**Compact autonomous floor cleaner**

**Who needs it**
- Hotels, casinos and exhibition halls that clean carpet and hard floors every night, with few staff.
- They buy from a cleaning-equipment catalogue. Their own cleaners, not technicians, look after it.

**What it does**
- Sweeps, vacuums and dry-mops by itself. No water on board.

**Targets**
- 1,000 m² an hour after lane overlap, with a swept path of at least 500 mm.
- 8 hours on a charge, at a mean draw of 150 W from a 25.6 V battery. Recharged in 6 hours.
- Passes a 700 mm opening, turns round within a 900 mm circle, and parks under a 750 mm counter.
- No more than 105 kg.
- Holds 2 litres or 2 kg of litter.
- Climbs, crosses and parks on 1:12 ramps.
- Stops before a stair edge at working speed.

**Handling**
- Staff can wheel it by hand, also with a flat battery, with grips 800 to 1,050 mm high. It must never run away on a ramp.
- Touch screen of at least 10 inches, readable while wheeling.
- One stop control cuts all motors.
- Litter, brushes and mop are dealt with without tools.

**Must fit**
- Our present dock: two sprung contacts, 80 mm wide, at 247 mm (minus) and 297 mm (plus) above the floor; 29 V, 10 A. The robot's contacts must be dead away from it.

**Conditions**
- Indoors, dry, dusty, among the public. IEC 63327 applies.

**Business**
- 300 a year. A mid-priced product: cost matters, but downtime matters more.
- We are a small machine builder with sheet metal, machining, welding and assembly. Suppliers offer castings, forgings, extrusions, mouldings, thermoforming, printing, rubber, springs, coatings and electronics.

# The design

## What the ramp and the night shift ask for

I plan for 93.5 kg, or 95.5 kg with litter: 937 N.

- **Ramp:** 937 × 0.083 = 78 N. Carpet, at a rolling resistance of 0.03, adds 28 N. The drive must push 106 N.
- **Area:** 0.7 m/s × 0.55 m × 3,600 = 1,386 m²/h, or 1,134 with 100 mm of overlap.
- **Energy:** 150 W × 8 h = 1,200 Wh. A 25.6 V, 50 Ah pack holds 1,280 Wh.

## Turning in 900 mm, sweeping past the wheels

| Choice | Taken | Alternative | Why it loses |
|---|---|---|---|
| Drive axle | At mid length, castors at both ends | 200 mm further aft | The nose would swing on 491 mm, a 982 mm circle |
| Wheel drive | Hub motors | Gearmotors inboard | The roller deck takes about 405 of the 430 mm between the wheel cheeks |
| Sweeping | 320 mm roller and two side brushes | One 500 mm roller | It doesn't fit between the cheeks |
| Litter | Drawer in the nose | Bin lifted out of the top | Blower, electronics and head stand above it |

The mop's rear corners swing widest, on about 370 mm, so the circle is 740 mm. The 160 mm side brushes stand 390 mm apart. They sweep 550 mm and overlap each end of the roller by 45 mm.

## Keeping the drive wheels on the floor

Six wheels on a stiff chassis would leave the drive wheels hanging at the foot of a ramp. Between castor contacts 185 mm ahead and 187 mm behind, a 1:12 foot needs 93/12 = 7.8 mm of drop, and the crest as much rise. Each wheel therefore sits on a trailing arm that lets it drop 16 mm and rise 8 mm. A peg in a slot ends both travels.

The arm's spring has a rate of 1.94 N/mm and is squeezed 58 mm, for 112 N. Its lever is 245 mm against the wheel's 135, so it presses the wheel down with 204 N. At the ramp's foot 155 N remain. Pushing 106 N then needs a grip of 106/310 = 0.34, without counting the wheels' own weight.

Each motor gives 5 Nm at a radius of 82.5 mm: 121 N for the pair, and three times that at peak. The spring-applied brakes, 8 Nm each, hold 194 N against the ramp's 78.

If the castors unload, a wheel carries 470 N, and a hard turn adds about 235 N sideways. At the arm's face the 17 mm C45 axle sees 470 × 29.5 + 235 × 82.5 = 33 Nm. That is about 80 MPa with its 8 mm cable bore and clamping flat.

## Brush and mop that follow the floor

The roller is belted 3:1 from a 70 W motor and turns at 1,000 rpm. At work the deck sits 3 mm down, so the bristles bend and the rubber lips close the hood. Deck and mop each hang from a self-locking actuator by a pin in a slot. They float 8 mm upward and lift 30 mm clear for ramps.

Each tool slides on two 12 mm rods. In 123 mm plain bushes with a dusty friction of 0.25, a push further out than 123/(2 × 0.25) = 246 mm would lock them. The mop's tips stand 292 mm out, so I use ball bushings.

## An air path that opens with the drawer

Air and litter enter by a 240 × 9 mm gate in the front lip, pass the roller and enter the bin. The air goes on through filter, blower and silencer, and down through the base plate.

Both drawer joints must part by a straight pull. The lid's outlet slopes 12°, so the last 12 mm of travel squeeze its foam ring by 12 × sin 12° = 2.5 mm. At the inlet, a stainless plate on foam slides over the bin's ribs as the deck moves.

## Wheeling it by hand

Raised by 120°, the handle puts its grips 935 mm up, ahead of the nose. The 11.6-inch screen then faces up toward the user, but with its top edge nearest to him, so its picture must turn over. Two friction washers hold the handle at any angle: 2 × 0.3 × 2,500 N × 14.6 mm = 22 Nm, against an estimated 11 Nm of weight. At 120° a stop pin and a sprung bolt lock it. A 120 N push, 338 mm above the hinge, is 41 Nm. Were the bolt to take it all at its 22 mm lever, 1.86 kN would shear its 10 mm shank at 24 MPa.

The main switch has a PUSH position, in which the brakes release only while a trigger at the grip on the robot's left is held. Computer and screen start only at RUN, so the screen is dark at PUSH.

## Seeing edges, and stopping

The front drop sensors meet the floor 339 mm ahead of the front castors' contact. After 0.1 s of delay 269 mm remain, which asks for 0.91 m/s², or 87 N. The rear ones leave only 119 mm after the same delay, so the computer holds reversing to 0.5 m/s: 139 mm then remain, which ask for 0.9 m/s². Lidar, two cameras and ultrasonic sensors look for obstacles. The stop button opens two relays in the motors' supply and leaves the computer on.

## Made 300 times a year

| Pieces | Material | Process and what it asks |
|---|---|---|
| Base plate, cheeks, lugs | Mild steel S235 | Laser cut; tabs locate them for welding; bores reamed afterwards |
| Side frames, top plate, spine | Mild steel S235 | Laser cut, folded where needed, pressed-in nuts |
| Wheel arms | Mild steel S235 | Laser cut from 15 mm plate, reamed |
| Hinge bracket, mop carrier | Structural steel S355 | Laser cut; the bracket is folded |
| Wheel hubs and covers | Aluminium 6061-T6 | Turned, with seats in one chucking |
| Front and rear shells, drawer front, hatch | ABS | Cut flat and bent hot, so each curves one way only |
| Head, waist, side panels | ABS | Vacuum formed with draft, then routed |
| Bin and lid | PP | Injection moulded, for thin tight walls with ribs |
| Screen frame, console, light housings | ABS | Injection moulded |
| Belt cover, suction port, camera bezel | PA12 | Nylon powder printed, no tool |
| Lips and skirts | Rubber EPDM | Die cut |

Bought in: motors, brakes, encoders, bearings, castors, actuators, slides, blower, battery, brushes, sensors, computer and wheel driver.

## Cables

Each wheel's leads leave through its hollow axle and rise in a loop to the electronics tray, which lies above the blower and outside the dusty air. Grommets take the cables through the plates and up the neck. The handle's two cables run inside its stem and are plugged in behind the hatch.

## Assembly and service

1. Weld and coat the chassis; fit bushings, wheel arms, brush motors, castors and actuators.
2. Bring in the roller deck and mop yoke from below.
3. Add blower, battery, frames and electronics, then the lower shells.
4. Add top plate, waist, head and handle.
5. Fit roller brush, mop, drawer and side brushes.

With the mop let down, and rear shell and battery stop off, the pack slides out aft; a raised mop's guide rods would stand in its way. The roller brush comes out in halves through the empty drawer bay, held by thumb screws behind a door with two knurled nuts. The front castors must trail straight to let it pass.

## Check against the brief

The model that follows has none of the changes asked for below. Each of them holds up its release.

| Target | Verdict |
|---|---|
| 1,000 m²/h, 500 mm path | Met on straight lanes: 1,134 m²/h, 550 mm; the time lost in turns is to be tested |
| 8 h at 150 W | 8.5 h by calculation, from a new pack run flat. Ageing and the cut-off may take the 6% to spare, so the usable capacity over the pack's life must be worked out, and a larger pack chosen if it falls short; the draw is to be tested |
| Recharge in 6 h | 50 Ah / 10 A = 5 h; the final taper is to be tested |
| 700 mm opening, 900 mm circle, 750 mm height | Met with the handle folded, before the contact edge is added: 585, 740, and 656 over the stop button |
| 105 kg | Met: 93.5 kg, which leaves 11.5 for the contact edge, the reserve battery, the handle's spring or damper and any larger pack |
| 2 litres, 2 kg | Met: 2.5 litres below the inlet's sill; with the drawer's estimated 4 kg, the litter loads the slides to 6 of their 15 kg |
| 1:12 ramps | Met for force and brakes; grip is to be tested, and so is the crest, where the wheels have only 0.2 mm of travel to spare. Across the slope the weight shifts by less than 656/12 = 55 mm, inside the rear castors' 70, so it won't tip |
| Stair edges | To be tested |
| Grip height, screen | Met: 935 mm, 11.6 inches. Reading it while wheeling: missed, since the screen is dark at PUSH. That position must feed computer and screen too, with the relays of motors and brakes open, so that only the trigger frees the wheels; the power board's circuit for it is to be worked out |
| Wheeling with a flat battery | Missed once the pack has cut itself off: the brakes stay on until the charging strips are fed. A small reserve battery must feed the brakes alone, through the same switch, stop button and trigger; its size is to be worked out |
| No runaway | Met by the brakes, 194 N against 78, and the held trigger, provided that the tyres grip at 78/310 = 0.25, which is to be tested |
| Stop control | Met in the circuit; to be tested |
| No tools | Met for litter, roller, mop and side brushes. A side brush drops 14 mm to leave its hub and has 19 mm above the floor, less its tufts; a hub 5 mm longer would ask for all 19 |
| Dock | Met: 98 × 18 mm strips at both heights, fed through a diode and so dead elsewhere |
| IEC 63327 | To be tested |
| Mid price, little downtime | Not costed; brushes and mop change without tools, but repair times are to be tested |

Weak spots, of which I accept only the second:
- There is no bumper, so avoiding contact rests on the sensors. A contact edge round the body must open both stop relays; its give, the speed near people and its fit at drawer, dock and rear drop sensors are to be worked out.
- At full droop the tyres brush the side brushes' tufts.
- The belt cover passes the wheel cheek with 1.5 mm of air, and its screw heads with 1.35 mm. The scatter of the welded cheeks and deck must be worked out against that.
- Washer wear lowers the handle's friction, to an estimated 15 Nm after 0.3 mm. The manual has the hinge's nut tightened by then; a wear test must show how soon that is, or the handle may in time drop on a hand. A spring or damper at the hinge, still to be sized, must carry or slow it even if nobody tightens the nut.

design.py (build123d, millimetres) builds the pieces and their assembly, and ends with product, the parts list, where each made piece names the folder of its shop programs. Its other words: bodies: what moves as one, the first standing still; joins: how the copies of a body hold; joints: a tree, each at 0 in the pose drawn; stops: copies that meet at the end of a range; couples: gears, screws, belts and cables; followers: pushed along until they touch; rolls: how it runs on the floor; springs: their two ends; order: each copy with the way it comes from, and how far; show: about six seconds of the product at work; along: threaded on before the wire is fixed; yearly: how many are made in a year; spec: the ratings, loads, sizes and flows of such a product; drives: what moves each axis; tools: tool points with their payload; harnesses: wires and cables with their ends, holds and runs, cut to length. Part 1 of 5:

FILE: design.py
"""Compact autonomous floor cleaner: it sweeps, vacuums and dry-mops.

x to the robot's left, y to the rear, z up; the origin is on the floor between the drive wheels.
"""
import functools
import math

from build123d import *


LENGTH, WIDTH, HEIGHT = 615, 585, 650
SIDES = {"right": -1, "left": 1}
BOTH = tuple(SIDES.values())
UP, DOWN, AHEAD, AFT, LEFT, RIGHT = (0, 0, 1), (0, 0, -1), (0, -1, 0), (0, 1, 0), (1, 0, 0), (-1, 0, 0)
CLEAR = {3: 3.4, 4: 4.5, 5: 5.5, 6: 6.6, 8: 9}  # ISO 273 clearance holes
PITCH = {3: 0.5, 4: 0.7, 5: 0.8, 6: 1, 8: 1.25, 10: 1.5, 12: 1}  # M12 x 1 is the sensors' thread
CLINCH = {3: (4.2, 6.3, 1.5), 4: (5.4, 7.9, 2), 5: (6.4, 8.7, 2), 6: (8.7, 11, 4)}  # self-clinching nuts: hole, body, height
THIN, SHEET = 2, 3  # folded sheet, bent at a radius of its own thickness


def sin(degrees):
    return math.sin(math.radians(degrees))


def cos(degrees):
    return math.cos(math.radians(degrees))


def tan(degrees):
    return math.tan(math.radians(degrees))


def pairs(x, *ys):
    """Points on both sides of the centre line."""
    return [(s * x, y) for s in BOTH for y in ys]


def ring(diameter, count, start=0, centre=(0, 0)):
    """Points on a pitch circle."""
    return [(centre[0] + diameter / 2 * cos(start + 360 * k / count), centre[1] + diameter / 2 * sin(start + 360 * k / count)) for k in range(count)]


# Lower body. In plan a nose arc, a short flat and a shoulder arc; angles count from straight ahead.
NOSE_Y, NOSE_R, NOSE_ANGLE, NOSE_FLAT, SHOULDER_R = 290, 400, 15, 5, 225  # the tail repeats the nose
NOSE_CENTRE = NOSE_R - NOSE_Y
SHOULDER_X = (NOSE_R - SHOULDER_R) * sin(NOSE_ANGLE) + NOSE_FLAT * cos(NOSE_ANGLE)
SHOULDER_Y = (NOSE_R - SHOULDER_R) * cos(NOSE_ANGLE) - NOSE_FLAT * sin(NOSE_ANGLE) - NOSE_CENTRE
SKIRT_Z, SHELL_TOP, SHELL_T, SEAM = 60, 378, 4, 1.5
SHELL_H, SHELL_END_ANGLE, PANEL_HALF = SHELL_TOP - SKIRT_Z - 0.5, 76.5, 108.5
FENDER_X, FENDER_W, FENDER_Z, FENDER_CORNER, FENDER_DRAFT, FENDER_EDGE, ARCH_R = 288, 124, (100, 295), 24, 35, 8, 93
DRAWER_ANGLE, DRAWER_TOP, DRAWER_CORNER = 43.5, 225, 55
PULL, PULL_Z, PULL_WALL = (108, 48, 22), 178, 2.5
STRIP, STRIP_Z, STRIP_RIM, STUD_X, CARRIER_DEPTH = (98, 18, 3), (247, 297), 2, 36, 11
DOCK_ANGLE, DOCK_TOP, DOCK_T = 23.5, 311, 1  # the panel round the charging strips
WINDOW, WINDOW_CORNER, WINDOW_Z = (70, 60), 10, 342
PANE, PANE_DEPTH = (54, 46, 2), 9
DEPTH_CAMERA, DEPTH_CAMERA_AT, DEPTH_CAMERA_DIP, DEPTH_CAMERA_SCREWS = (36, 24, 20), (0, 6, -18), 30, pairs(11, -3)  # it sees the floor from 175 ahead of the nose
RIB_X, RIB_T, RIB_BACK, RIB_TAB = 49, 6, -238, -249
LIGHT_ANGLE, LIGHT_SPAN, LIGHT_H, LIGHT_CORNER, LIGHT_Z, LENS_T = 46, 41, 40, 19, 313, 6
LIGHT_BOARD, LIGHT_BOARD_R, LIGHT_SCREW_X, LIGHT_CUP = (176, 46), 192, 82, (158.5, 44, 20.5)
VENT_W, VENT_H, VENT_Z, VENT_ANGLES = 6, 100, 275, range(-10, 11, 2)
SONAR_D, SONAR_L, SONAR_SIDE_Z, SONAR_REAR_Z, SONAR_ANGLE = 18, 16, 255, 300, 22
BLOCK, BLOCK_H, BLOCK_ANGLES, BLOCK_HOLE, REAR_SCREW_Z = 20, 25, (55, 80.5), 4.8, 19
BLOCK_R = math.sqrt((SHOULDER_R - SHELL_T) ** 2 - (BLOCK / 2) ** 2) - BLOCK / 2
FITTING_PLAY, FITTING_PROUD = 0.6, 0.5

# Waist and head
FORMED_T = 3
WAIST_Z = SHELL_TOP + FORMED_T
NECK, NECK_H, NECK_Y, NECK_CORNER, NECK_DRAFT, NECK_EDGE = (464, 300), 65, 20, 120, 3, 7
HEAD_Z, HEAD_TOP, HEAD_HALF, HEAD_NOSE_R, HEAD_SHOULDER_R, HEAD_EDGE = 442, 628, 263, 400, 200, 6
HEAD_DRAFT = 1.5  # the walls lean in, to leave the forming tool
HEAD_RIDGE_Y, HEAD_RIDGE_R = 45, 30
HEAD_BACK_Y, HEAD_BACK_R, HEAD_SLOPE = 200, 140, 45
CHANNEL_W, CHANNEL_Y, CHANNEL_Z, CHANNEL_CORNER, CHANNEL_DRAFT, CHANNEL_EDGE = 110, -256, 573, 14, 3, 4
HATCH_W, HATCH_TOP, HATCH_CORNER = 284, 596, 10
HATCH_CUTS = [(0, 190, 24)] + [(s * (HATCH_W / 2 + SEAM - 38), 76, 40) for s in BOTH]  # x, width and depth: the middle one stops short of the channel
BEZEL_W, BEZEL_Z, BEZEL_DEPTH, BEZEL_WALL, CAMERA_Z, CAMERA_D = 36, (491, 552), 10, 1.5, 511, 31
STOP_AT, SWITCH_AT, START_AT = (205, -120), (212, -18), (186, -62)
BUTTON_HOLE, START_HOLE = 22.3, 19.2  # IEC 60947-5-1 panel hole; 19 mm vandal-proof button
COLLAR_D, COLLAR_H = 52, 4
BUTTON_DEPTH, CAMERA_L = 40, 31

# Handle
HINGE_Y, HINGE_Z = -215, 597
HANDLE_SWING = 120
STEM, STEM_WALL, STEM_CORNER, STEM_Y = (70, 30), 2, 4, (-228, 228)
BAR_Y, BAR_D, BAR_WALL, BAR_L = 190, 22, 2.5, 480  # 22 mm handlebar tube
BAR_Z = HINGE_Z + STEM[1] / 2 + BAR_D / 2
GRIP_D, GRIP_L, GRIP_END = 32, 130, 5
CONSOLE, CONSOLE_Y, CONSOLE_Z, MOULD_WALL, MOULD_DRAFT = (228, 64, 46), 198, 596, 2.5, 2
CONSOLE_MIDDLE, CONSOLE_END = 100, 40  # it narrows from its middle into the grips
SCREEN, SCREEN_Y, SCREEN_CORNER = (294, 184, 24), 232, 14
SCREEN_Z = HEIGHT - SCREEN[1] / 2
DISPLAY, DISPLAY_VIEW = (264, 158, 18.4), (257, 145)  # 11.6 inch
SCREEN_SCREWS = pairs(138, -70, 70)
VESA = pairs(37.5, -38, -3)  # VESA MIS-C, 75 x 35, about the screen's middle
STEM_SCREWS = pairs(22, 178, 210)
FRICTION_D, FRICTION_TAIL, FRICTION_T, FRICTION_WEAR = 40, 22, 1.5, 0.7
SLEEVE_D, SLEEVE_BORE, HINGE_BOLT_L = 14, 8.1, 100
DISC_SPRING, DISC_SPRINGS = (8.2, 23, 1.1), 6  # bore, outside and the room of each under load; three nested pairs give 2.5 kN over 1.6 mm
EAR_X = STEM[0] / 2 + THIN + FRICTION_T
SLEEVE_X = EAR_X - FRICTION_WEAR
STOP_PIN_D, STOP_PIN_L, STOP_PIN_LEVER = 10, 100, 23  # the channel's walls keep it in both ears
STOP_PIN_HOLES = (10.1, 9.96)  # tight in the left ear only, so that the ears follow the washers' wear
STOP_PIN = (HINGE_Y - (STEM[1] + STOP_PIN_D) / 2 * sin(HANDLE_SWING) + STOP_PIN_LEVER * cos(HANDLE_SWING),
            HINGE_Z + (STEM[1] + STOP_PIN_D) / 2 * cos(HANDLE_SWING) + STOP_PIN_LEVER * sin(HANDLE_SWING))
LOCK_LEVER, LOCK_BOLT_D, LOCK_BOLT_L, LOCK_TRAVEL = 22, 10, 45, (-0.6, 4)  # a sprung bolt in the stem drops into the left ear when the handle is up
LOCK_SPRING_D, LOCK_SPRING_WIRE, LOCK_SPRING_COILS, LOCK_SPRING_L, LOCK_SPRING_FREE = 9, 0.8, 8, 18, 30  # 11 N drawn back, 7.5 N home
LOCK_SEAT_X, LOCK_HOLE_D = EAR_X - LOCK_BOLT_L - LOCK_SPRING_L, LOCK_BOLT_D + 0.2
KNOB_X, KNOB_SEAT, KNOB_L, KNOB_STALK, KNOB_HEAD, KNOB_GRIP = 18, 4.5, 34, 7, (16, 12), 23  # with the handle up, the bolt's knob stands above the ears
KNOB_SLOT_X, KNOB_SLOT_L, KNOB_SLOT_W = KNOB_X + sum(LOCK_TRAVEL) / 2, KNOB_STALK + LOCK_TRAVEL[1] - LOCK_TRAVEL[0], KNOB_STALK + 0.4
KNOB_BORES, KNOB_SLOT_PLAY = (4.2, 7.5), 2  # the stem's slot is larger than the sleeve's by the play
TRIGGER_X, TRIGGER_W, TRIGGER_DROP, TRIGGER_LEAD_Z, LINER_HOLE = 92, 16, 25, 602, 7  # the hold-to-push button under the console's left end
LOCK_HOLE = (HINGE_Y + LOCK_LEVER * cos(HANDLE_SWING), HINGE_Z + LOCK_LEVER * sin(HANDLE_SWING))
HINGE_BRACKET_Y = (-249, -112, -91)  # front, end of the ears, end of the tail
HINGE_TAIL_W, EAR_FRONT, EAR_TOP = 96, -254, 626
HINGE_SCREWS = pairs(14, -234) + pairs(41, -100)
STEM_CABLE_Y, STEM_CABLE_SLOT, HINGE_CABLE_SLOT = -178, (44, 16), (30, 40)
HEAD_SCREWS, BUFFER_Y = pairs(43, -70, 40), 20

BASE_Z, BASE_T, TOP_T, PLATE_INSET = 184, 8, 4, SHELL_T + 0.5
BASE_TOP, TOP_Z = BASE_Z + BASE_T, SHELL_TOP - TOP_T
BASE_FRONT, PULL_NOTCH_W = -266, 126
DRAWER_RELIEF, DRAWER_RELIEF_ANGLE = 2, DRAWER_ANGLE + 1  # the base plate stands back from the drawer front, so that the drawer shuts on its magnets
TOP_WINDOWS = [(300, 170, (0, 25)), (220, 70, (0, 205)), *[(80, 90, spot) for spot in pairs(115, -175)]]  # width, length and centre
CHEEK_X, LUG_X, CHEEK_T, CHEEK_Y, CHEEK_Z, LUG_W = 215, 240, 6, (-155, 88), 64, 32
TAB_W, TAB_H, CHEEK_TABS, LUG_TAB = 16, 6, (-55, 55), -130
FRAME_X, FRAME_L, FRAME_FLANGE = 200, 250, 44
FRAME_FOOT_X, FRAME_FOOT_Y, FRAME_HEAD_X, FRAME_SCREW_Y = 234, (-75, 0, 75), 184, (-110, 0, 110)
HEAD_FLOOR_Z, HEAD_FLOOR_T, NECK_POST_D, NECK_POSTS = 445, 4, 16, pairs(105, -100, 140)
HEAD_FLOOR_TOP, SPINE_TOP = HEAD_FLOOR_Z + HEAD_FLOOR_T, CHANNEL_Z - FORMED_T
SPINE_W, SPINE_FOOT, SPINE_Y, SPINE_SCREWS = 130, 26, (-250, 60), pairs(80, -215, -60, 40)
SPINE_WINDOWS, SPINE_WINDOW = (-165, -30), (100, 60)
HEAD_FRAME_X, HEAD_FRAME_Y, HEAD_FRAME_L, HEAD_FRAME_PITCH, HEAD_FRAME_SCREW_Z, BUTTON_SLOT_W = 240, -60, 180, 55, 550, 35
HEAD_FRAME_SPOTS = [HEAD_FRAME_Y + s * HEAD_FRAME_PITCH for s in BOTH]  # of its screws in the spine, and of its tabs in the head floor
CAMERA_PLATE_Y, CAMERA_PLATE, CAMERA_FOOT_SCREWS, CAMERA_SCREWS = SPINE_Y[0] - THIN, (196, 90, 143), pairs(40, -267), pairs(12, 0)
HATCH_POST_X, HATCH_POST_Z, HATCH_REST_Z, HATCH_POST_D, MAGNET = 85, 520, 583, 16, (8, 4)
LIDAR_Y, LIDAR_SCREW_X, LIDAR_HOLE = -200, 36, 24
GROMMET_HOLE, GROMMET_BORE, GROMMET_D, GROMMET_LIP, WHEEL_GROMMET_Y = 28, 22, 32, 2, -8
BASE_GROMMETS = pairs(180, WHEEL_GROMMET_Y) + pairs(70, 65)
TRAY_GROMMETS = pairs(176, WHEEL_GROMMET_Y) + [(-115, -66)]
NECK_GROMMETS = pairs(150, -85)

# Drive wheels. Along a hub motor's axle, sizes count outward from the cover's face.
WHEEL_D, WHEEL_W = 165, 50
WHEEL_X, AXLE_Z = WIDTH / 2 - WHEEL_W, WHEEL_D / 2
HUB_D, HUB_BORE, HUB_FLOOR, COVER_T, COVER_BOSS_D, COVER_SCREWS = 138, 124, 41, 4, 46, ring(131, 6, 30)
STACK, STATOR_D, STATOR_RECESS, STATOR_WEB, STATOR_SEAT, SEAL_D, HUB_CAP_D = (11, 33), 109, 72, (22, 27), 20, 25, 25
BRAKE_D, BRAKE_L, BRAKE_DISC, BRAKE_DISC_Z, BRAKE_SCREWS, ENCODER_T = 71, 13.5, (106, 1.4), 37.5, ring(65, 3, 30), 7
DOWEL, DOWEL_HOLE, DOWEL_CIRCLE = (4, 12), 3.97, 98  # three ISO 2338 pins drive the brake's disc
JOURNAL_OVER, RUBBER_OVER = 0.01, 0.25  # oversize of a bearing's journal (k5) and of a rubber-cased seal (ISO 6194)
BEARINGS = {"6003": (17, 35, 10), "6902": (15, 28, 7), "6000": (10, 26, 8)}  # ISO 15: bore, outside, width
AXLE_D, AXLE_END, AXLE_FLAT, AXLE_BORE, AXLE_PORT_Z = BEARINGS["6003"][0], -23, 7.5, 8, 18
AXLE_PORT, ENCODER_BORE, LEAD_R = LINER_HOLE, 48, 17
ARM_X, ARM_T, PIVOT, PIVOT_D, PIVOT_BUSH_D = 223, 15, (-135, AXLE_Z), 12, 15
ARM_SWING = (-7, 3.4)  # the wheel drops 16 and rises 8; the foot of a 7 degree ramp takes 11.4
PEG, CAP_T, CAP_SCREW_Y, CAP_GAP = (60, 101), 12, 18, 0.3
SPRING_Y, SPRING_Z, SPRING_D, SPRING_WIRE, SPRING_FREE, SPRING_COILS, SEAT_STUB_D, SEAT_L = 110, (85, 181), 28, 2.5, 154, 12, 10, 66
ARM_MID = ARM_X + ARM_T / 2

# Castors
CASTORS = pairs(187, -200) + pairs(70, 172)
CASTOR_D, CASTOR_W, CASTOR_TRAIL, CASTOR_H = 50, 22, 15, 70
POST_D, POST_SPIGOT = 30, 12

# Side brushes
SWEPT_WIDTH, BRUSH_D, BRUSH_Y = 550, 160, -90
BRUSH_X = (SWEPT_WIDTH - BRUSH_D) / 2
GEARMOTOR_Z, GEARMOTOR_D, GEARMOTOR_L, GEARMOTOR_OFFSET, GEARMOTOR_PILOT = 65, 37, 62, 7, 12.5
GEARMOTOR_SCREWS = [ring(31, 6, 30, (-GEARMOTOR_OFFSET, 0))[k] for k in (1, 2, 3, 4)]
BRUSH_HUB_Z, BRUSH_HUB_D, BRUSH_SET_Z, BRUSH_FLATS, BRUSH_FLAT_L = (31, 58), 18, 52, 14, 15  # the brush drops 14 to leave it
BRUSH_DISC, BRUSH_COLLAR, BRUSH_THUMB_Z = (60, 19, 29), (26, 45), 40  # diameters and heights; a worn brush is slid down the hub's flats
BRUSH_BRACKET_W, BRUSH_BRACKET_SCREW_Y, BRUSH_BRACKET_SCREW_Z = 68, 26, 90

# Roller deck
ROLLER_Y, ROLLER_D, ROLLER_L, ROLLER_CORE, ROLLER_SHAFT_D = 65, 90, 320, 40, 12  # the brush passes between the front castors and the side brushes
ROLLER_SCREW_X, ROLLER_SCREW_SEAT, ROLLER_SPLIT, ROLLER_BITE = 105, 19, 0.4, 3  # at work the deck is let down until the bristles bend by the bite
ROLLER_Z = ROLLER_D / 2
HOOD_HALF, HOOD_Y, HOOD_Z, HOOD_BEVEL = 182, (13, 117), (18, 122), 30
MOUTH, MOUTH_Z, SEAL_RIM, FOAM_T = (190, 24), 100, 9, 8
DOOR_Y, DOORWAY, DOOR_STUDS = HOOD_Y[0] - THIN, (ROLLER_L + 8, ROLLER_D + 2), pairs(145, 103)  # the hood's front door: its face, the opening's width and top, and x and z of its studs
SLIP, SLIP_T, SLIP_RAMP, SLIP_ANGLE, SEAL_GAP = (214, 56), 1, 7, 25, 5.5  # the plate that faces the mouth's foam, and slides on the bin
SLIP_Y = DOOR_Y - SEAL_GAP - SLIP_T
DEFLECTOR_W, DEFLECTOR_Z, DEFLECTOR_ANGLE = 36, 114, 40
LIP_L, LIP_Z, LIP_BAR_H, LIP_SCREW_Z, LIP_SCREW_X = 362, ROLLER_BITE, 14, 28, (-150, 0, 150)  # at work the lips and skirts close the hood to the floor
GATE = (240, 9)  # litter and all the air come in by this gap in the front lip
SKIRT_L, SKIRT_BAR_H, SKIRT_SCREW_Z, SKIRT_SCREWS = 99, 9, 19.5, (-36, 36)
HOUSING_SPIGOT, HOUSING_D, HOUSING_FLANGE, HOUSING_SCREWS = 32, 54, 5, ring(43, 3, 90)
DECK_X = HOOD_HALF + SHEET
BELT_PITCH, BELT_W, BELT_T, BELT_CORD, TEETH, BELT_CENTRES, BELT_ANGLE = 3, 9, 1.3, 0.38, (18, 54), 100.5, 33  # HTD 312-3M-9
PULLEY_X, PULLEY_HUB, PULLEY_L = 192.5, 7, 18
GUARD_D, GUARD_H, GUARD_WALL, GUARD_SEAT, GUARD_SCREWS = 64, 28.5, 2, 27, (40, 70)
PULLEY_D = [teeth * BELT_PITCH / math.pi for teeth in TEETH]
MOTOR_AT, BELT_MIDDLE, *GUARD_TAPS = [(ROLLER_Y + along * cos(BELT_ANGLE), ROLLER_Z + along * sin(BELT_ANGLE)) for along in (BELT_CENTRES, BELT_CENTRES / 2, *GUARD_SCREWS)]
MOTOR_D, MOTOR_L, MOTOR_PILOT, MOTOR_SHAFT, MOTOR_SCREWS = 57, 70, 22, 8, ring(42, 4, BELT_ANGLE + 45)

# Lifts
LIFT, MOP_Y, MOP_DROP = 30, 250, 5  # at work the mop lies on the floor and its pin goes on down by the drop, so that the mop can follow the floor so far
LIFTS = {"deck": (-5, LIFT), "mop": (-MOP_DROP, LIFT)}  # the actuators' strokes
GUIDES = {"deck": pairs(105, ROLLER_Y + 12), "mop": pairs(82, MOP_Y)}  # a key reaches the deck's screws past the roller shaft
LIFT_Z = HOOD_Z[1]
GUIDE_D, GUIDE_L, GUIDE_BUSH_D, GUIDE_BUSH_L = 12, 164, 21, 30  # LM12UU ball bushings on h6 shafting: they roll, and so do not lock under drag or a lift at a wing's tip
GUIDE_SCREW_HOLE = 7  # the rods find their place in the bushings before their screws are tightened
GUIDE_TUBE_D, GUIDE_TUBE_L, GUIDE_SPIGOT = 28, 123, 25
GUIDE_TUBE_Z = {"deck": 162, "mop": BASE_TOP - GUIDE_TUBE_L}  # their lower ends: the deck's stand on the base plate, and the mop's hang under it
ACTUATOR, MOP_ACTUATOR_L, ACTUATOR_SCREW_X, ACTUATOR_FLANGE, ACTUATOR_ROD = (36, 40, 104), 87, 26, 4, 14
MOP_SOCKET_Z = BASE_Z - 20
CLEVIS, MOP_CLEVIS_H, CLEVIS_SCREW_X, CLEVIS_SLOT_Z, CLEVIS_FLOAT, LIFT_PIN_D = (44, 30, 30), 32, 15, 11, 8, 6

# Mop
MOP_R, MOP_W, MOP_LAYER, MOP_T = 480, 90, 10, 4
MOP_CENTRE = LENGTH - NOSE_Y - MOP_R
MOP_Z = 2 * MOP_LAYER - 1  # its own weight presses the pad on the floor
YOKE, YOKE_POCKET, MOP_STUDS, MOP_BUFFER = (194, 40, 6), (12, 3.4), pairs(42, MOP_Y + 9), 12  # the foam stands out round the steel carrier
YOKE_TOP = MOP_Z + MOP_T + YOKE[2]
CLEVISES = {"deck": (0, ROLLER_Y, LIFT_Z), "mop": (0, MOP_Y, YOKE_TOP)}
FLOATS = {"deck": CLEVIS_FLOAT, "mop": MOP_DROP + CLEVIS_FLOAT}
LIFT_PINS = {tool: (x, y, z + CLEVIS_SLOT_Z + FLOATS[tool]) for tool, (x, y, z) in CLEVISES.items()}

# Drawer, bin, filter and blower
TRAY_W, TRAY_Z, TRAY_T, TRAY_Y = 256, 35, THIN, (-250, 0)
TRAY_EAR_X, TRAY_WALL_TOP, TRAY_FLAG, TRAY_WINDOW, DRAWER_TRAVEL = 158, 182, (28, 20), (120, 70), 310
SLIDE, SLIDE_Z, SLIDE_SCREWS, RAIL_SCREWS = (10, 27, 350), 170, (-75, 75), (-100, 0, 100)  # thickness, height, length; screws about the runner's middle
DRAWER_POSTS, DRAWER_POST_D = pairs(90, 85, 145), 20  # x and z
RUNNER_W, RUNNER_H, RUNNER_L, RUNNER_SCREWS = 20, 25, 246, (-100, 0, 100)
RUNNER_X = TRAY_W / 2 + SLIDE[0] + RUNNER_W / 2
CATCH, CATCH_AT = (16, 5), (RUNNER_X, BASE_Z - RUNNER_H / 2)  # pot magnets on the runners' ends: sizes, x and z
RUNNER_Y = TRAY_Y[0] + TRAY_T + CATCH[1] + RUNNER_L / 2
BIN, BIN_Y, BIN_CORNER, BIN_DRAFT = (232, 244, 111), -120.5, 10, 1.5  # 2.5 litres under the inlet's sill
BIN_PEGS, BIN_PEG = pairs(85, -90) + pairs(55, 90), (4.8, 9)  # turned round, the bin stands on them and the drawer won't shut
BIN_TOP = TRAY_Z + TRAY_T + BIN[2]
COLLAR, COLLAR_RIB, COLLAR_EDGE = (202, 41), 2.4, 0.8  # the ribs round the inlet, on which the slip plate slides clear of filter and lid
FILTER_H, FILTER_FLANGE, LID_H = 25, 3, 9
LID_RIB, LID_RIB_H, LID_RIBS_X, LID_RIBS_Y = 2, 16, (38, 62, 86), (-84, -56, -28, 0, 28, 56, 84)  # about the outlet; they carry 2.4 kPa of suction
PORT_D, PORT_PAD_D, PORT_Z, PORT_SLOPE, PORT_SEAL, PORT_GAP = 40, 68, 170, 12, (44, 62, 8), 5.5  # the lid's sloping outlet meets its seal in the drawer's last 12 mm
BLOWER_Y, BLOWER_D, BLOWER_H, BLOWER_INLET, BLOWER_SCREWS, PORT_SCREWS = -125, 130, 62, 50, ring(146, 4, 0), pairs(48, 0)
BLOWER_SEAL_D, BLOWER_SEAL_T, BLOWER_SPACER = 86, 6, 4
BLOWER_Z = BASE_TOP + BLOWER_SPACER
OUTLET_X, OUTLET_Z, OUTLET_D, HOSE_Y = 46, 224, 32, (-61, -11)
MUFFLER_Y, MUFFLER_D, MUFFLER_L, MUFFLER_SCREW_X, EXHAUST_D = 19, 56, 68, 36, 40  # the air leaves downward through the base plate

# Electrics
BATTERY, BATTERY_Y, BATTERY_LIP, BATTERY_PAD_X, STRAP_GAP = (330, 128, 165), 160, 26, 140, 5.5
STRAP_W, STRAP_X, STRAP_Y, STRAP_SCREWS = 44, 194, 140, pairs(183, -12, 12)
BATTERY_STOP_Y, BATTERY_STOP, BATTERY_STOP_SCREWS = BATTERY_Y + BATTERY[1] / 2 + 1, (124, 26), pairs(50, 16)
BOARD_TRAY_Z, BOARD_TRAY_Y, BOARD_TRAY_SCREW_Z, STANDOFF, BOARD_T = 272, (-212, 30), 260, (4.2, 10), 1.6
BOARD_TRAY_TOP, BOARD_Z = BOARD_TRAY_Z + THIN, BOARD_TRAY_Z + STANDOFF[1]
BOARD, CONTROL_AT, POWER_AT = (140, 90), (-80, -137), (80, -137)
BOARD_HOLES = pairs(65, -40, 40) + [(0, -40), (0, 40)]
BOARD_POSTS = [(x + u, y + v) for x, y in (CONTROL_AT, POWER_AT) for u, v in BOARD_HOLES]
DRIVER, DRIVER_AT = (130, 70, 32), (0, -22)
COMPUTER, COMPUTER_AT = (110, 100, 48), (-160, 50)
RADIO, RADIO_AT = (64, 80, 24), (150, 50)
BOX_EAR, BOX_EAR_T = 12, 2
DRIVER_SOCKETS = {"supply": (22, -22, 11, 6), "bus": (-22, -22, 9, 5),
                  **{f"{side} motor": (s * 52, -13, 6, 12.2) for side, s in SIDES.items()}, **{f"{side} signals": (s * 52, 13, 7.4, 13.4) for side, s in SIDES.items()}}
COMPUTER_SOCKETS = {"supply": (-30, -38, 8, 7), "bus": (-10, -38, 9, 5), "lidar": (10, -38, 10, 5), "depth": (34, -38, 13, 6),
                    "camera": (42, -10, 5, 10), "screen": (42, 12, 5, 10), "radio": (42, 34, 5, 10)}
RADIO_SOCKETS = {"computer": (-20, 0, 5, 10)}
BATTERY_SOCKETS, BATTERY_SOCKET_AT = {"supply": (1, 16, 9), "bus": (-1, 9, 5)}, (40, 130)  # in its ends, where a hand reaches them from behind: side and mouth; y and z
DRAWER_SENSOR, SENSOR_D, SENSOR_L = (-88, -260), 12, 40
DROP_TILT, DROP_BRACKET, DROP_SEAT, DROP_SCREWS, DROP_HOLE = 35, (28, 26, 28), 16, pairs(7, 17), 20  # the bracket's width, foot and leg
DROP_BENDS = {"front": (187, -190, HEAD_FLOOR_TOP), "rear": (185, 192, BASE_TOP)}
DROP_SLOT, DROP_SLOT_ANGLE, DROP_SLOT_Z = (26, 44, 10), 37.2, 158  # the rear beams leave the shell here
LIGHT_BOARD_CORNER, BOARD_CORNER, VOLTS = 16, 3, 25.6
LANE_Y, TIE_MOUNT_H, USB_D, STUD_NUTS = -200, 4.5, 3.5, (CARRIER_DEPTH + 1, CARRIER_DEPTH + 5)
PH_3, XH_2, USB_C = (8.2, 4.9), (7.7, 6.1), (8.4, 2.6)  # the mouths of JST and USB sockets
M8_PINS = (1, 3, 4)  # IEC 61076-2-104: supply, 0 V, output

# The nets on the boards' sockets, from pin 1 on
LINK = ["+12V", "GND", "VIN", "GND", "RUN_A", "RUN_B", "FREE", "KEEP", "DOCKED", "STARTED", "ARMED", "LIVE"]
BUTTONS = {"stop": ["ON", "STOP_A", "ON", "STOP_B", "PUSH", "TRIGGER"], "switch": ["ON", "PANEL", "PUSH"], "start": ["STOP_A", "START"], "trigger": ["TRIGGER", "RELEASE"]}
PANEL = BUTTONS["stop"][:4] + BUTTONS["switch"][:2] + ["RELEASE"] + BUTTONS["start"]
BRAKES = ["BRAKE", "GND"]
CAN = ["CAN_H", "CAN_L", "GND"]
LAMP = ["+12V", "LIGHT"]


def motor_nets(name):
    return [f"{name}_A", f"{name}_B"]


def brushless_nets(name):
    return ["CLEAN", "GND", f"{name}_PWM", f"{name}_TACH"]


LOOMS = {side: {"brush": motor_nets(f"BRUSH_{k}"), "light": LAMP,
                **{f"{place} drop": ["+12V", "GND", f"DROP_{k + n}"] for n, place in ((0, "front"), (2, "rear"))},
                **{f"{place} sonar": ["+5V", "GND", f"SONAR_{k + n}"] for n, place in ((0, "side"), (2, "rear"))}} for k, side in enumerate(SIDES, 1)}
LOOMS["right"]["drawer"] = ["+12V", "GND", "DRAWER"]
LOOMS["left"]["mop lift"] = motor_nets("MOP")


def ears(size, centre=(0, 0)):
    """The four screws of a bought box with a flange at each end."""
    return [(centre[0] + x, centre[1] + y) for x, y in pairs(size[0] / 2 - 8, -(size[1] + BOX_EAR) / 2, (size[1] + BOX_EAR) / 2)]


# ---------------------------------------------------------------- Places and sketches

def at(point, axis=UP, across=None):
    """A place whose z runs along axis and whose x runs along across."""
    return Plane(point, x_dir=across or (LEFT if abs(axis[2]) > 0.9 else (-axis[1], axis[0], 0)), z_dir=axis).location


def upright(side, x, thickness):
    """The place of a plate drawn in y and z, whose inner face stands x from the centre line."""
    return at((x if side > 0 else -x - thickness, 0, 0), LEFT)


def about_turn(side, x, y, z):
    """The place of a piece drawn for the left side, which is turned round for the right."""
    return at((side * x, y, z), UP, (side, 0, 0))


def outward(side, end, angle):
    """The normal of a shoulder; end is -1 in front and 1 behind."""
    return (side * sin(angle), end * cos(angle), 0)


def shoulder(side, end, angle, radius, z=0):
    return (side * (SHOULDER_X + radius * sin(angle)), end * (SHOULDER_Y + radius * cos(angle)), z)


def nose(z, depth=0):
    """The place of a fitting in the nose, facing ahead."""
    return at((0, depth - NOSE_Y - FITTING_PROUD, z), AHEAD)


def drop_brackets(end):
    """The places of one end's sensor brackets: on the bend, with y toward the robot's middle."""
    x, y, z = DROP_BENDS[end]
    return [at((s * x, y, z), UP, LEFT if y < 0 else RIGHT) for s in BOTH]


def drop_sensors(end):
    return [place * Rot(-DROP_TILT, 0, 0) * Pos(0, -DROP_SEAT) for place in drop_brackets(end)]


def drop_screws(end):
    return [tuple((place * Pos(*point)).position)[:2] for place in drop_brackets(end) for point in DROP_SCREWS]


def drop_beams(end, z):
    """Where one end's beams pass a height."""
    return [tuple(p.origin + p.z_dir * ((z - p.origin.Z) / p.z_dir.Z))[:2] for p in map(Plane, drop_sensors(end))]


def holes(points, diameter, plane=Plane.XY, depth=None):
    """Drills the part that is being built, square to a plane."""
    with Locations(*[plane.location * Pos(*p) for p in points]):
        Cylinder(diameter / 2, 2 * (depth or HEIGHT), mode=Mode.SUBTRACT)


def rounded(width, height, corner, plane=Plane.XY, centre=(0, 0)):
    with BuildSketch(plane) as sketch:
        with Locations(centre):
            RectangleRounded(width, height, corner)
    return sketch.sketch


def span(xs, ys, plane=Plane.XY):
    """A rectangle between two values on each axis."""
    with BuildSketch(plane) as sketch:
        with Locations((sum(xs) / 2, sum(ys) / 2)):
            Rectangle(abs(xs[1] - xs[0]), abs(ys[1] - ys[0]))
    return sketch.sketch


def discs(diameter, plane=Plane.XY, points=((0, 0),), bore=0):
    with BuildSketch(plane) as sketch:
        with Locations(*points):
            Circle(diameter / 2)
            if bore:
                Circle(bore / 2, mode=Mode.SUBTRACT)
    return sketch.sketch


def hexagon(flats, plane=Plane.XY):
    with BuildSketch(plane) as sketch:
        RegularPolygon(flats / 2, 6, major_radius=False)
    return sketch.sketch


def level(z):
    return Plane.XY.offset(z)


def half_section(*corners):
    """The section of a round piece, from corners (diameter, z) or (diameter, z, chamfer)."""
    points, spots = [], [Vector(c[0] / 2, c[1]) for c in corners]
    for k, (corner, spot) in enumerate(zip(corners, spots)):
        neighbours = (spots[k - 1], spots[(k + 1) % len(spots)])
        points += [spot + (other - spot).normalized() * corner[2] for other in neighbours] if corner[2:] else [spot]
    with BuildSketch(Plane.XZ) as sketch:
        with BuildLine():
            Polyline(*points, close=True)
        make_face()
    return sketch.sketch


def folded(points, thickness, plane):
    """The section of folded sheet that lies on the left of a line of points."""
    near = [Vector(p) for p in points]
    lefts = [Vector(UP).cross(b - a).normalized() for a, b in zip(near, near[1:])]
    far = [p + (a + b) * (thickness / (1 + a.dot(b))) for p, a, b in zip(near, lefts[:1] + lefts, lefts + lefts[-1:])]
    with BuildSketch(plane) as sketch:
        Polygon(*near, *far[::-1], align=None)
        for k in range(1, len(near) - 1):
            inner, outer = (far[k], near[k]) if lefts[k - 1].cross(lefts[k]).Z > 0 else (near[k], far[k])
            fillet(sketch.vertices().sort_by_distance(inner)[0], thickness)
            fillet(sketch.vertices().sort_by_distance(outer)[0], 2 * thickness)
    return sketch.sketch


def hat(width, height, foot, thickness, plane=Plane.XZ):
    """A top-hat section by its outside sizes, standing on its feet."""
    x, top, toe = width / 2 - thickness, height - thickness, width / 2 + foot
    return folded([(-toe, 0), (-x, 0), (-x, top), (x, top), (x, 0), (toe, 0)], thickness, plane)


def body_plan(inset=0, z=0):
    nose_end = Vector((NOSE_R - inset) * sin(NOSE_ANGLE), NOSE_CENTRE - (NOSE_R - inset) * cos(NOSE_ANGLE))
    start, end = (shoulder(1, -1, angle, SHOULDER_R - inset) for angle in (NOSE_ANGLE, 90))
    with BuildSketch(level(z)) as sketch:
        with BuildLine():
            Line(nose_end, start)
            RadiusArc(start, end, inset - SHOULDER_R)
            mirror(about=Plane.YZ)
            ThreePointArc((-nose_end.X, nose_end.Y), (0, inset - NOSE_Y), nose_end)
            mirror(about=Plane.XZ)
            for s in BOTH:
                Line((s * end[0], -SHOULDER_Y), (s * end[0], SHOULDER_Y))
        make_face()
    return sketch.sketch


def head_plan(inset, z=0):
    x, reach = HEAD_HALF - HEAD_SHOULDER_R, HEAD_NOSE_R - HEAD_SHOULDER_R
    angle = math.degrees(math.asin(x / reach))
    nose_end = ((HEAD_NOSE_R - inset) * sin(angle), NOSE_CENTRE - (HEAD_NOSE_R - inset) * cos(angle))
    side = [(HEAD_HALF - inset, y) for y in (NOSE_CENTRE - reach * cos(angle), HEAD_BACK_Y - HEAD_BACK_R)]
    back = (HEAD_HALF - HEAD_BACK_R, HEAD_BACK_Y - inset)
    with BuildSketch(level(z)) as sketch:
        with BuildLine():
            RadiusArc(nose_end, side[0], inset - HEAD_SHOULDER_R)
            Line(*side)
            RadiusArc(side[1], back, inset - HEAD_BACK_R)
            mirror(about=Plane.YZ)
            ThreePointArc((-nose_end[0], nose_end[1]), (0, NOSE_CENTRE - HEAD_NOSE_R + inset), nose_end)
            Line(back, (-back[0], back[1]))
        make_face()
    return sketch.sketch


def sector(radius, width, height, corner, reach=20):
    """A round-cornered opening in a wall that is bent about z, cut square to the wall, facing ahead."""
    angle = math.degrees(width / radius) / 2
    near, far = radius - reach, (radius + reach) / cos(angle)
    with BuildPart() as cutter:
        with BuildSketch():
            Polygon(*[(s * r * sin(angle), -r * cos(angle)) for s, r in ((-1, far), (1, far), (1, near), (-1, near))], align=None)
        extrude(amount=height / 2, both=True)
        fillet(cutter.edges().filter_by(Axis.Z, reverse=True).filter_by(Axis.X, reverse=True), corner)
    return cutter.part


def front_part(angle, top, corner=0):
    """All that lies ahead between the same angle of both shoulders, up to a height."""
    near, far = shoulder(1, -1, angle, SHOULDER_R / 2), shoulder(1, -1, angle, SHOULDER_R * 1.2 / cos(angle))
    with BuildPart() as cutter:
        with BuildSketch():
            Polygon((-far[0], far[1]), far[:2], near[:2], (-near[0], near[1]), align=None)
        extrude(amount=top)
        if corner:
            fillet(cutter.edges().group_by(Axis.Z)[-1].filter_by(Axis.X, reverse=True), corner)
    return cutter.part


def nose_opening(width, height, corner, z):
    """The opening for a straight-sided fitting in the nose."""
    arc = 2 * NOSE_R * math.asin((width + FITTING_PLAY) / 2 / (NOSE_R - SHELL_T))
    return Pos(0, NOSE_CENTRE, z) * sector(NOSE_R, arc, height + FITTING_PLAY, corner)


def nose_flange(width, height, depth):
    """A fitting's flange, curved to lie behind the nose; the fitting's face is z = 0."""
    with BuildPart() as flange:
        extrude(rounded(width, height, 3), -depth)
        with Locations((0, 0, -NOSE_R - FITTING_PROUD)):
            Cylinder(NOSE_R - SHELL_T, 2 * height, rotation=(90, 0, 0), mode=Mode.INTERSECT)
    return flange.part


def drafted(width, length, corner, height, draft, edge=0, plane=Plane.XY, centre=(0, 0)):
    """A round-cornered block that narrows upward, with a rounded top edge."""
    lean = height * tan(draft)
    with BuildPart() as block:
        extrude(rounded(width, length, corner), height, taper=draft)
        if edge:
            fillet(block.edges().group_by(Axis.Z)[-1], min(edge, corner - lean - 0.5))
    return plane.location * Pos(*centre) * block.part


# ---------------------------------------------------------------- Lower shells and their fittings

@functools.cache
def lower_wall():
    with BuildPart() as wall:
        extrude(body_plan(0, SKIRT_Z), SHELL_H, dir=UP)
        extrude(body_plan(SHELL_T), HEIGHT, dir=UP, mode=Mode.SUBTRACT)
    return wall.part


def light_place(side):
    return Location((side * SHOULDER_X, -SHOULDER_Y, LIGHT_Z), (0, 0, side * LIGHT_ANGLE))


def light_outline(play=0):
    return sector(SHOULDER_R, math.radians(LIGHT_SPAN) * SHOULDER_R + play, LIGHT_H + play, LIGHT_CORNER + play / 2)


def strip_opening(z):
    return nose_opening(STRIP[0] + 2 * STRIP_RIM, STRIP[1] + 2 * STRIP_RIM, 4, z)


def make_front_shell():
    with BuildPart() as shell:
        add(lower_wall())
        add(front_part(SHELL_END_ANGLE, HEIGHT), mode=Mode.INTERSECT)
        add(front_part(DRAWER_ANGLE + math.degrees(SEAM / SHOULDER_R), DRAWER_TOP + SEAM, DRAWER_CORNER + SEAM), mode=Mode.SUBTRACT)
        add(nose_opening(*WINDOW, WINDOW_CORNER, WINDOW_Z), mode=Mode.SUBTRACT)
        for z in STRIP_Z:
            add(strip_opening(z), mode=Mode.SUBTRACT)
        for s in BOTH:
            add(light_place(s) * light_outline(FITTING_PLAY), mode=Mode.SUBTRACT)
    return shell.part


def make_dock_panel():
    with BuildPart() as panel:
        extrude(body_plan(-DOCK_T, DRAWER_TOP + SEAM), DOCK_TOP - DRAWER_TOP - SEAM, dir=UP)
        extrude(body_plan(), HEIGHT, dir=UP, mode=Mode.SUBTRACT)
        add(front_part(DOCK_ANGLE, HEIGHT), mode=Mode.INTERSECT)
        for z in STRIP_Z:
            add(strip_opening(z), mode=Mode.SUBTRACT)
    return panel.part


def make_rear_shell():
    with BuildPart() as shell:
        add(lower_wall())
        add(front_part(SHELL_END_ANGLE, HEIGHT), mode=Mode.INTERSECT)
        with Locations(*[Location((0, NOSE_CENTRE, VENT_Z), (0, 0, angle)) for angle in VENT_ANGLES]):
            add(sector(NOSE_R, VENT_W, VENT_H, 2.5), mode=Mode.SUBTRACT)
        for s in BOTH:
            holes([(0, 0)], SONAR_D + FITTING_PLAY, Plane(shoulder(s, -1, SONAR_ANGLE, SHOULDER_R, SONAR_REAR_Z), z_dir=outward(s, -1, SONAR_ANGLE)), 10)
            add(Location((s * SHOULDER_X, -SHOULDER_Y, DROP_SLOT_Z), (0, 0, s * DROP_SLOT_ANGLE)) * sector(SHOULDER_R, *DROP_SLOT), mode=Mode.SUBTRACT)
            for z in (BASE_TOP + REAR_SCREW_Z, TOP_Z - REAR_SCREW_Z):
                holes([(0, 0)], BLOCK_HOLE, Plane(shoulder(s, -1, BLOCK_ANGLES[0], SHOULDER_R, z), z_dir=outward(s, -1, BLOCK_ANGLES[0])), 10)
    return shell.part


def side_body(inset, margin=0):
    """The flank with the fender that stands over the wheel."""
    rise, flank = 24, inset * tan((90 - FENDER_DRAFT) / 2)
    grow = rise * tan(FENDER_DRAFT) - flank
    with BuildPart() as flank_body:
        extrude(body_plan(inset, SKIRT_Z - margin), SHELL_H + 2 * margin, dir=UP)
        extrude(span((WHEEL_X - margin, WIDTH), (-PANEL_HALF - margin, PANEL_HALF + margin)), HEIGHT, mode=Mode.INTERSECT)
        add(drafted(FENDER_W + 2 * grow, FENDER_Z[1] - FENDER_Z[0] + 2 * grow, FENDER_CORNER + grow, rise, FENDER_DRAFT, FENDER_EDGE - inset,
                    Plane.YZ.offset(FENDER_X - inset - rise), (0, sum(FENDER_Z) / 2)))
    return flank_body.part


def make_side_panel():
    with BuildPart() as panel:
        add(side_body(0))
        add(side_body(SHELL_T, 1), mode=Mode.SUBTRACT)
        with BuildSketch(Plane.YZ):
            SlotCenterToCenter(2 * AXLE_Z, 2 * ARCH_R, rotation=90)
        extrude(amount=WIDTH, mode=Mode.SUBTRACT)
        holes([(0, SONAR_SIDE_Z)], SONAR_D + FITTING_PLAY, Plane.YZ)
    return panel.part


def make_shell_block():
    with BuildPart() as block:
        extrude(span((-BLOCK / 2, BLOCK / 2), (-BLOCK / 2, BLOCK / 2)), -BLOCK_H)
        holes([(0, 0)], 5, depth=12)
    return block.part


def make_rear_block():
    """It stays on the chassis: the rear shell is the service panel, and is screwed to it from outside."""
    with BuildPart() as block:
        add(make_shell_block())
        holes([(0, -REAR_SCREW_Z)], 5, Plane.YZ.offset(BLOCK / 2), 12)
    return block.part


def make_drawer_front():
    with BuildPart() as front:
        add(lower_wall())
        add(front_part(DRAWER_ANGLE, DRAWER_TOP, DRAWER_CORNER), mode=Mode.INTERSECT)
        add(nose_opening(*PULL[:2], 5, PULL_Z), mode=Mode.SUBTRACT)
    return front.part


def make_drawer_pull():
    width, height, depth = PULL
    with BuildPart() as pull:
        extrude(rounded(width, height, 5), -depth)
        fillet(pull.edges().group_by(Axis.Z)[-1], 1)
        add(nose_flange(width + 10, height + 10, 11))
        extrude(rounded(width - 2 * PULL_WALL, height - 2 * PULL_WALL, 3, level(-PULL_WALL)), 2 * PULL_WALL - depth, mode=Mode.SUBTRACT)
        # The fingers hook behind the lip that is left along the top.
        extrude(rounded(width - 4 * PULL_WALL, height - 18, 3, centre=(0, -5)), -PULL_WALL, mode=Mode.SUBTRACT)
    return pull.part


def make_strip_carrier():
    width, height = STRIP[0] + 2 * STRIP_RIM, STRIP[1] + 2 * STRIP_RIM
    with BuildPart() as carrier:
        extrude(rounded(width, height, 4), -CARRIER_DEPTH)
        add(nose_flange(width + 12, height + 6, CARRIER_DEPTH))
        extrude(rounded(STRIP[0] + FITTING_PLAY, STRIP[1] + FITTING_PLAY, 2), 1 - STRIP[2], mode=Mode.SUBTRACT)
        extrude(rounded(2 * STUD_X - 20, STRIP[1] - 2, 2, level(-CARRIER_DEPTH)), 6, mode=Mode.SUBTRACT)
        holes(pairs(STUD_X, 0), CLEAR[4])
    return carrier.part


def make_charging_strip():
    with BuildPart() as strip:
        extrude(rounded(*STRIP[:2], 2), -STRIP[2])
        holes(pairs(STUD_X, 0), 4)  # flush studs
    return strip.part


DEPTH_CAMERA_FACE = Plane(Location(DEPTH_CAMERA_AT, (DEPTH_CAMERA_DIP, 0, 0)))


def make_window_housing():
    width, height, depth = DEPTH_CAMERA
    behind_pane, pocket = -PANE_DEPTH - PANE[2], (width + FITTING_PLAY) / 2
    with BuildPart() as housing:
        extrude(span((-pocket - SHEET, pocket + SHEET), (-height / 2, WINDOW[1] / 2), level(behind_pane)), -2 * depth)  # the camera's cradle
        split(bisect_by=DEPTH_CAMERA_FACE.offset(-depth - SHEET))
        extrude(span((-pocket, pocket), (-2 * height, (height + FITTING_PLAY) / 2), DEPTH_CAMERA_FACE), depth, both=True, mode=Mode.SUBTRACT)
        extrude(rounded(*WINDOW, WINDOW_CORNER), behind_pane - 2)
        fillet(housing.edges().group_by(Axis.Z)[-1], 1)
        add(nose_flange(2 * (RIB_X + RIB_T + THIN), WINDOW[1] - 4, CARRIER_DEPTH))
        loft([rounded(WINDOW[0] - 7, WINDOW[1] - 7, WINDOW_CORNER - 3), rounded(PANE[0] + FITTING_PLAY, PANE[1] + FITTING_PLAY, 3, level(-PANE_DEPTH))], mode=Mode.SUBTRACT)
        extrude(rounded(PANE[0] + FITTING_PLAY, PANE[1] + FITTING_PLAY, 3, level(-PANE_DEPTH)), -PANE[2], mode=Mode.SUBTRACT)
        extrude(span((-pocket, pocket), (2 - PANE[1] / 2, PANE[1] / 2 - 2)), behind_pane - 2, mode=Mode.SUBTRACT)
        holes(DEPTH_CAMERA_SCREWS, CLEAR[3], DEPTH_CAMERA_FACE.offset(-depth), 2 * SHEET)
    return housing.part


def make_window_pane():
    with BuildPart() as pane:
        extrude(rounded(*PANE[:2], 3), -PANE[2])
    return pane.part


def make_light_lens():
    with BuildPart() as lens:
        extrude(discs(2 * (SHOULDER_R - SHELL_T + LENS_T), bore=2 * (SHOULDER_R - SHELL_T)), LIGHT_H, both=True)
        add(light_outline(), mode=Mode.INTERSECT)
    return lens.part

def light_cup(inset):
    """It stands on the light board, and ends at the inside of the shoulder."""
    width, height, corner = LIGHT_CUP
    with BuildPart() as cup:
        add(drafted(width - 2 * inset, height - 2 * inset, corner - inset, SHOULDER_R - LIGHT_BOARD_R, 1))
        if not inset:
            extrude(discs(8, points=pairs(LIGHT_SCREW_X, 0)), SHOULDER_R - LIGHT_BOARD_R, taper=1)
        with Locations((0, 0, -LIGHT_BOARD_R)):
            Cylinder(SHOULDER_R - SHELL_T, 2 * height, rotation=(90, 0, 0), mode=Mode.INTERSECT)
    return cup.part


def make_light_housing():
    with BuildPart() as housing:
        add(light_cup(0))
        add(light_cup(SHEET), mode=Mode.SUBTRACT)
        extrude(discs(2.4, points=pairs(LIGHT_SCREW_X, 0)), 9, taper=0.6, mode=Mode.SUBTRACT)
    return housing.part


# ---------------------------------------------------------------- Waist and head

def neck_body(inset, below=0):
    """The neck; with an inset, the room inside it."""
    grow = (FORMED_T + below) * tan(NECK_DRAFT) - inset
    return drafted(NECK[0] + 2 * grow, NECK[1] + 2 * grow, NECK_CORNER + grow, NECK_H - inset + below, NECK_DRAFT, NECK_EDGE - inset, level(-below), (0, NECK_Y))


def make_waist_cover():
    with BuildPart() as cover:
        extrude(body_plan(), FORMED_T, dir=UP)
        fillet(cover.edges().group_by(Axis.Z)[-1], FORMED_T - 0.2)
        add(neck_body(0))
        fillet(cover.edges(Select.NEW).filter_by_position(Axis.Z, FORMED_T - 0.1, FORMED_T + 0.1), 1.5)
        add(neck_body(FORMED_T, 1), mode=Mode.SUBTRACT)
        holes(NECK_POSTS, NECK_POST_D + 2)
        holes(NECK_GROMMETS, GROMMET_D + 2)
        holes([(0, LIDAR_Y)], LIDAR_HOLE)
        holes(pairs(LIDAR_SCREW_X, LIDAR_Y), CLEAR[4])
        holes(BLOCK_SCREWS, BLOCK_HOLE)
    return cover.part


@functools.cache
def head_body(inset, below=0):
    """The head with the channel for the stem; with an inset, the room inside it."""
    with BuildPart() as head:
        loft([head_plan(inset + (z - HEAD_Z) * tan(HEAD_DRAFT), z) for z in (HEAD_Z - below, HEAD_TOP - inset)], ruled=True)
        split(bisect_by=Plane((0, HEAD_RIDGE_Y, HEAD_TOP), z_dir=(0, sin(HEAD_SLOPE), cos(HEAD_SLOPE))).offset(-inset), keep=Keep.BOTTOM)
        fillet(head.edges().filter_by(Axis.X).group_by(Axis.Z)[-1], HEAD_RIDGE_R - inset)
        top, walls = ({e for f in head.faces() if (f.normal_at().Z > 0.5) == upward for e in f.edges()} for upward in (True, False))
        fillet(list(top & walls), HEAD_EDGE - inset)
        depth = HEIGHT - CHANNEL_Z
        grow = inset + depth * tan(CHANNEL_DRAFT)
        add(drafted(CHANNEL_W + 2 * grow, 2 * (grow - CHANNEL_Y), CHANNEL_CORNER + grow, depth + inset, CHANNEL_DRAFT, CHANNEL_EDGE + inset, Plane(at((0, 0, HEIGHT), DOWN))), mode=Mode.SUBTRACT)
        fillet(head.edges(Select.NEW), CHANNEL_EDGE + 2 - inset)
    return head.part


def make_head_shell():
    with BuildPart() as shell:
        add(head_body(0))
        add(head_body(FORMED_T, 5), mode=Mode.SUBTRACT)
        for x, width, depth in HATCH_CUTS:
            extrude(rounded(width, 2 * (HATCH_TOP + SEAM - HEAD_Z), HATCH_CORNER + SEAM, Plane.XZ.offset(NOSE_Y), (x, HEAD_Z)), depth, both=True, mode=Mode.SUBTRACT)
        holes([STOP_AT, SWITCH_AT], BUTTON_HOLE, level(HEAD_TOP), 10)
        holes([START_AT], START_HOLE, level(HEAD_TOP), 10)
        holes(HEAD_SCREWS, CLEAR[4])
        extrude(hinge_opening(), HEAD_TOP, mode=Mode.SUBTRACT)
    return shell.part


def hinge_opening(inset=0):
    front, rear = HINGE_BRACKET_Y[0] - 1, HINGE_BRACKET_Y[2] + 3
    return rounded(HINGE_TAIL_W + 2 - 2 * inset, rear - front - 2 * inset, max(8 - inset, 1), centre=(0, (front + rear) / 2))


HATCH_PLACE = Location((0, NOSE_CENTRE - HEAD_NOSE_R, HEAD_Z), (-HEAD_DRAFT, 0, 0))
HATCH_R = HEAD_NOSE_R - 8  # a little tighter than the nose, so that its ends meet the shoulders


def bezel_outline(grow, plane):
    """Round below the lens and square above it."""
    low, high = (z - HEAD_Z for z in BEZEL_Z)
    with BuildSketch(plane) as sketch:
        with Locations((0, (low + high) / 2)):
            Rectangle(BEZEL_W + 2 * grow, high - low + 2 * grow)
        fillet(sketch.vertices().group_by(Axis.Y)[0], BEZEL_W / 2 - 1 + grow)
        fillet(sketch.vertices().group_by(Axis.Y)[-1], 5 + grow)
    return sketch.sketch


def make_hatch():
    height = HATCH_TOP - HEAD_Z
    with BuildPart() as hatch:
        extrude(discs(2 * HATCH_R, points=[(0, HATCH_R)], bore=2 * (HATCH_R - FORMED_T)), 2 * height)
        add(Pos(0, HATCH_R) * sector(HATCH_R, 2 * HATCH_R * math.asin(HATCH_W / 2 / HATCH_R), 2 * height, HATCH_CORNER), mode=Mode.INTERSECT)
        extrude(bezel_outline(BEZEL_WALL + FITTING_PLAY / 2, Plane.XZ), 10, both=True, mode=Mode.SUBTRACT)
    return hatch.part


def make_camera_bezel():
    lens, top = CAMERA_Z - HEAD_Z, BEZEL_Z[1] - HEAD_Z
    with BuildPart() as scoop:
        extrude(bezel_outline(0, Plane.XZ), -BEZEL_DEPTH)
        split(bisect_by=Plane((0, 1, top), z_dir=(0, top - lens - CAMERA_D / 2 - 3, BEZEL_DEPTH - 1)), keep=Keep.BOTTOM)
    with BuildPart() as bezel:
        extrude(bezel_outline(7, Plane.XZ), -FORMED_T - 3)
        extrude(discs(2 * (HATCH_R - FORMED_T), points=[(0, HATCH_R)]), 2 * top, mode=Mode.INTERSECT)
        extrude(bezel_outline(BEZEL_WALL, Plane.XZ), -BEZEL_DEPTH - BEZEL_WALL)
        add(scoop.part, mode=Mode.SUBTRACT)
        holes([(0, lens)], CAMERA_D + 1.5, Plane.XZ)
    return bezel.part


def post_seat(place, radius, x, z, back_y, diameter):
    """A round post that runs ahead from back_y to the inside of a wall bent about z of place: its place, length and mitre."""
    wall = Plane(place)
    start = wall.to_local_coords(Vector(x, back_y, z))
    way = wall.to_local_coords(Vector(x, back_y - 1, z)) - start
    reach = math.sqrt(radius ** 2 - (0.52 * diameter) ** 2 - x ** 2)
    normal = (wall.x_dir * x - wall.y_dir * reach).normalized()
    return at((x, back_y, z), AHEAD, (-normal.X, 0, -normal.Z)), (-reach - start.Y) / way.Y, normal.get_angle(Vector(AHEAD))


HATCH_SEATS, HATCH_RESTS = ([post_seat(HATCH_PLACE * Pos(0, HATCH_R), HATCH_R - FORMED_T, s * HATCH_POST_X, z, CAMERA_PLATE_Y, HATCH_POST_D) for s in BOTH] for z in (HATCH_POST_Z, HATCH_REST_Z))
DRAWER_SEATS = [post_seat(Pos(0, NOSE_CENTRE), NOSE_R - SHELL_T, x, z, TRAY_Y[0], DRAWER_POST_D) for x, z in DRAWER_POSTS]


def mitred_post(diameter, length, mitre, hole=0, depth=0):
    with BuildPart() as post:
        extrude(discs(diameter), 2 * length)
        split(bisect_by=Plane((0, 0, length), z_dir=(-sin(mitre), 0, cos(mitre))), keep=Keep.BOTTOM)
        if hole:
            holes([(0, 0)], hole, depth=depth)
    return post.part


def make_hatch_post():
    return mitred_post(HATCH_POST_D, *HATCH_SEATS[0][1:], MAGNET[0] + 0.1, MAGNET[1])


def make_hatch_rest():  # it backs the hatch's top edge
    return mitred_post(HATCH_POST_D, *HATCH_RESTS[0][1:])


def make_drawer_post():
    return mitred_post(DRAWER_POST_D, *DRAWER_SEATS[0][1:], 5, 12)


# ---------------------------------------------------------------- Handle

def make_stem():
    """Box tube; its origin is on the hinge."""
    front = Plane.XZ.offset(HINGE_Y - STEM_Y[0])
    with BuildPart() as stem:
        extrude(rounded(*STEM, STEM_CORNER, front), STEM_Y[0] - STEM_Y[1])
        extrude(rounded(STEM[0] - 2 * STEM_WALL, STEM[1] - 2 * STEM_WALL, STEM_CORNER - STEM_WALL, front), STEM_Y[0] - STEM_Y[1], mode=Mode.SUBTRACT)
        holes([(0, 0), (LOCK_LEVER, 0)], SLEEVE_D, Plane.YZ)
        holes([(x, y - HINGE_Y) for x, y in STEM_SCREWS], CLINCH[4][0], level(-STEM[1] / 2), 2 * STEM_WALL)
        with BuildSketch():
            with Locations((0, STEM_CABLE_Y - HINGE_Y)):
                SlotOverall(*STEM_CABLE_SLOT, rotation=90)
            with Locations((KNOB_SLOT_X, LOCK_LEVER)):
                SlotOverall(KNOB_SLOT_L + KNOB_SLOT_PLAY, KNOB_SLOT_W + KNOB_SLOT_PLAY)
        extrude(amount=-STEM[1], mode=Mode.SUBTRACT)
        holes([(BAR_Y - HINGE_Y, TRIGGER_LEAD_Z - HINGE_Z)], LINER_HOLE, Plane.YZ.offset(STEM[0] / 2), 2 * STEM_WALL)
    return stem.part


def stem_sleeve(*bore):
    """Its ends stand out of the stem, and key the hinge plates and friction washers to it."""
    outside = SLEEVE_D + 0.06
    with BuildPart() as sleeve:
        revolve(half_section((outside, -SLEEVE_X, 0.3), (outside, SLEEVE_X, 0.3), *bore), Axis.Z)
    return sleeve.part


def make_hinge_sleeve():
    return stem_sleeve((SLEEVE_BORE, SLEEVE_X, 0.3), (SLEEVE_BORE, -SLEEVE_X, 0.3))


def make_lock_sleeve():
    """The ends of its slot stop the knob."""
    with BuildPart() as sleeve:
        add(stem_sleeve((LOCK_BOLT_D, SLEEVE_X, 0.3), (LOCK_BOLT_D, LOCK_SEAT_X + 2), (LOCK_BOLT_D - 0.2, LOCK_SEAT_X + 2), (LOCK_BOLT_D - 0.2, LOCK_SEAT_X), (0, LOCK_SEAT_X), (0, -SLEEVE_X)))
        with BuildSketch(Plane.XZ):
            with Locations((0, KNOB_SLOT_X)):
                SlotOverall(KNOB_SLOT_L, KNOB_SLOT_W, rotation=90)
        extrude(amount=SLEEVE_D, mode=Mode.SUBTRACT)
    return sleeve.part


def make_lock_spring():  # drawn as the room that its coils take
    return make_ring(LOCK_SPRING_D - 2 * LOCK_SPRING_WIRE, LOCK_SPRING_D, LOCK_SPRING_L)


def make_lock_bolt():
    shank, tail = LOCK_BOLT_D - 0.08, EAR_X - LOCK_BOLT_L
    with BuildPart() as bolt:
        revolve(half_section((0, tail), (shank, tail, 0.3), (shank, EAR_X, 0.8), (0, EAR_X)), Axis.Z)
        extrude(span((-shank, shank), (-shank, -KNOB_SEAT), level(KNOB_X)), KNOB_SLOT_W / 2, both=True, mode=Mode.SUBTRACT)
        holes([(0, KNOB_X)], 4, Plane.XZ)
    return bolt.part
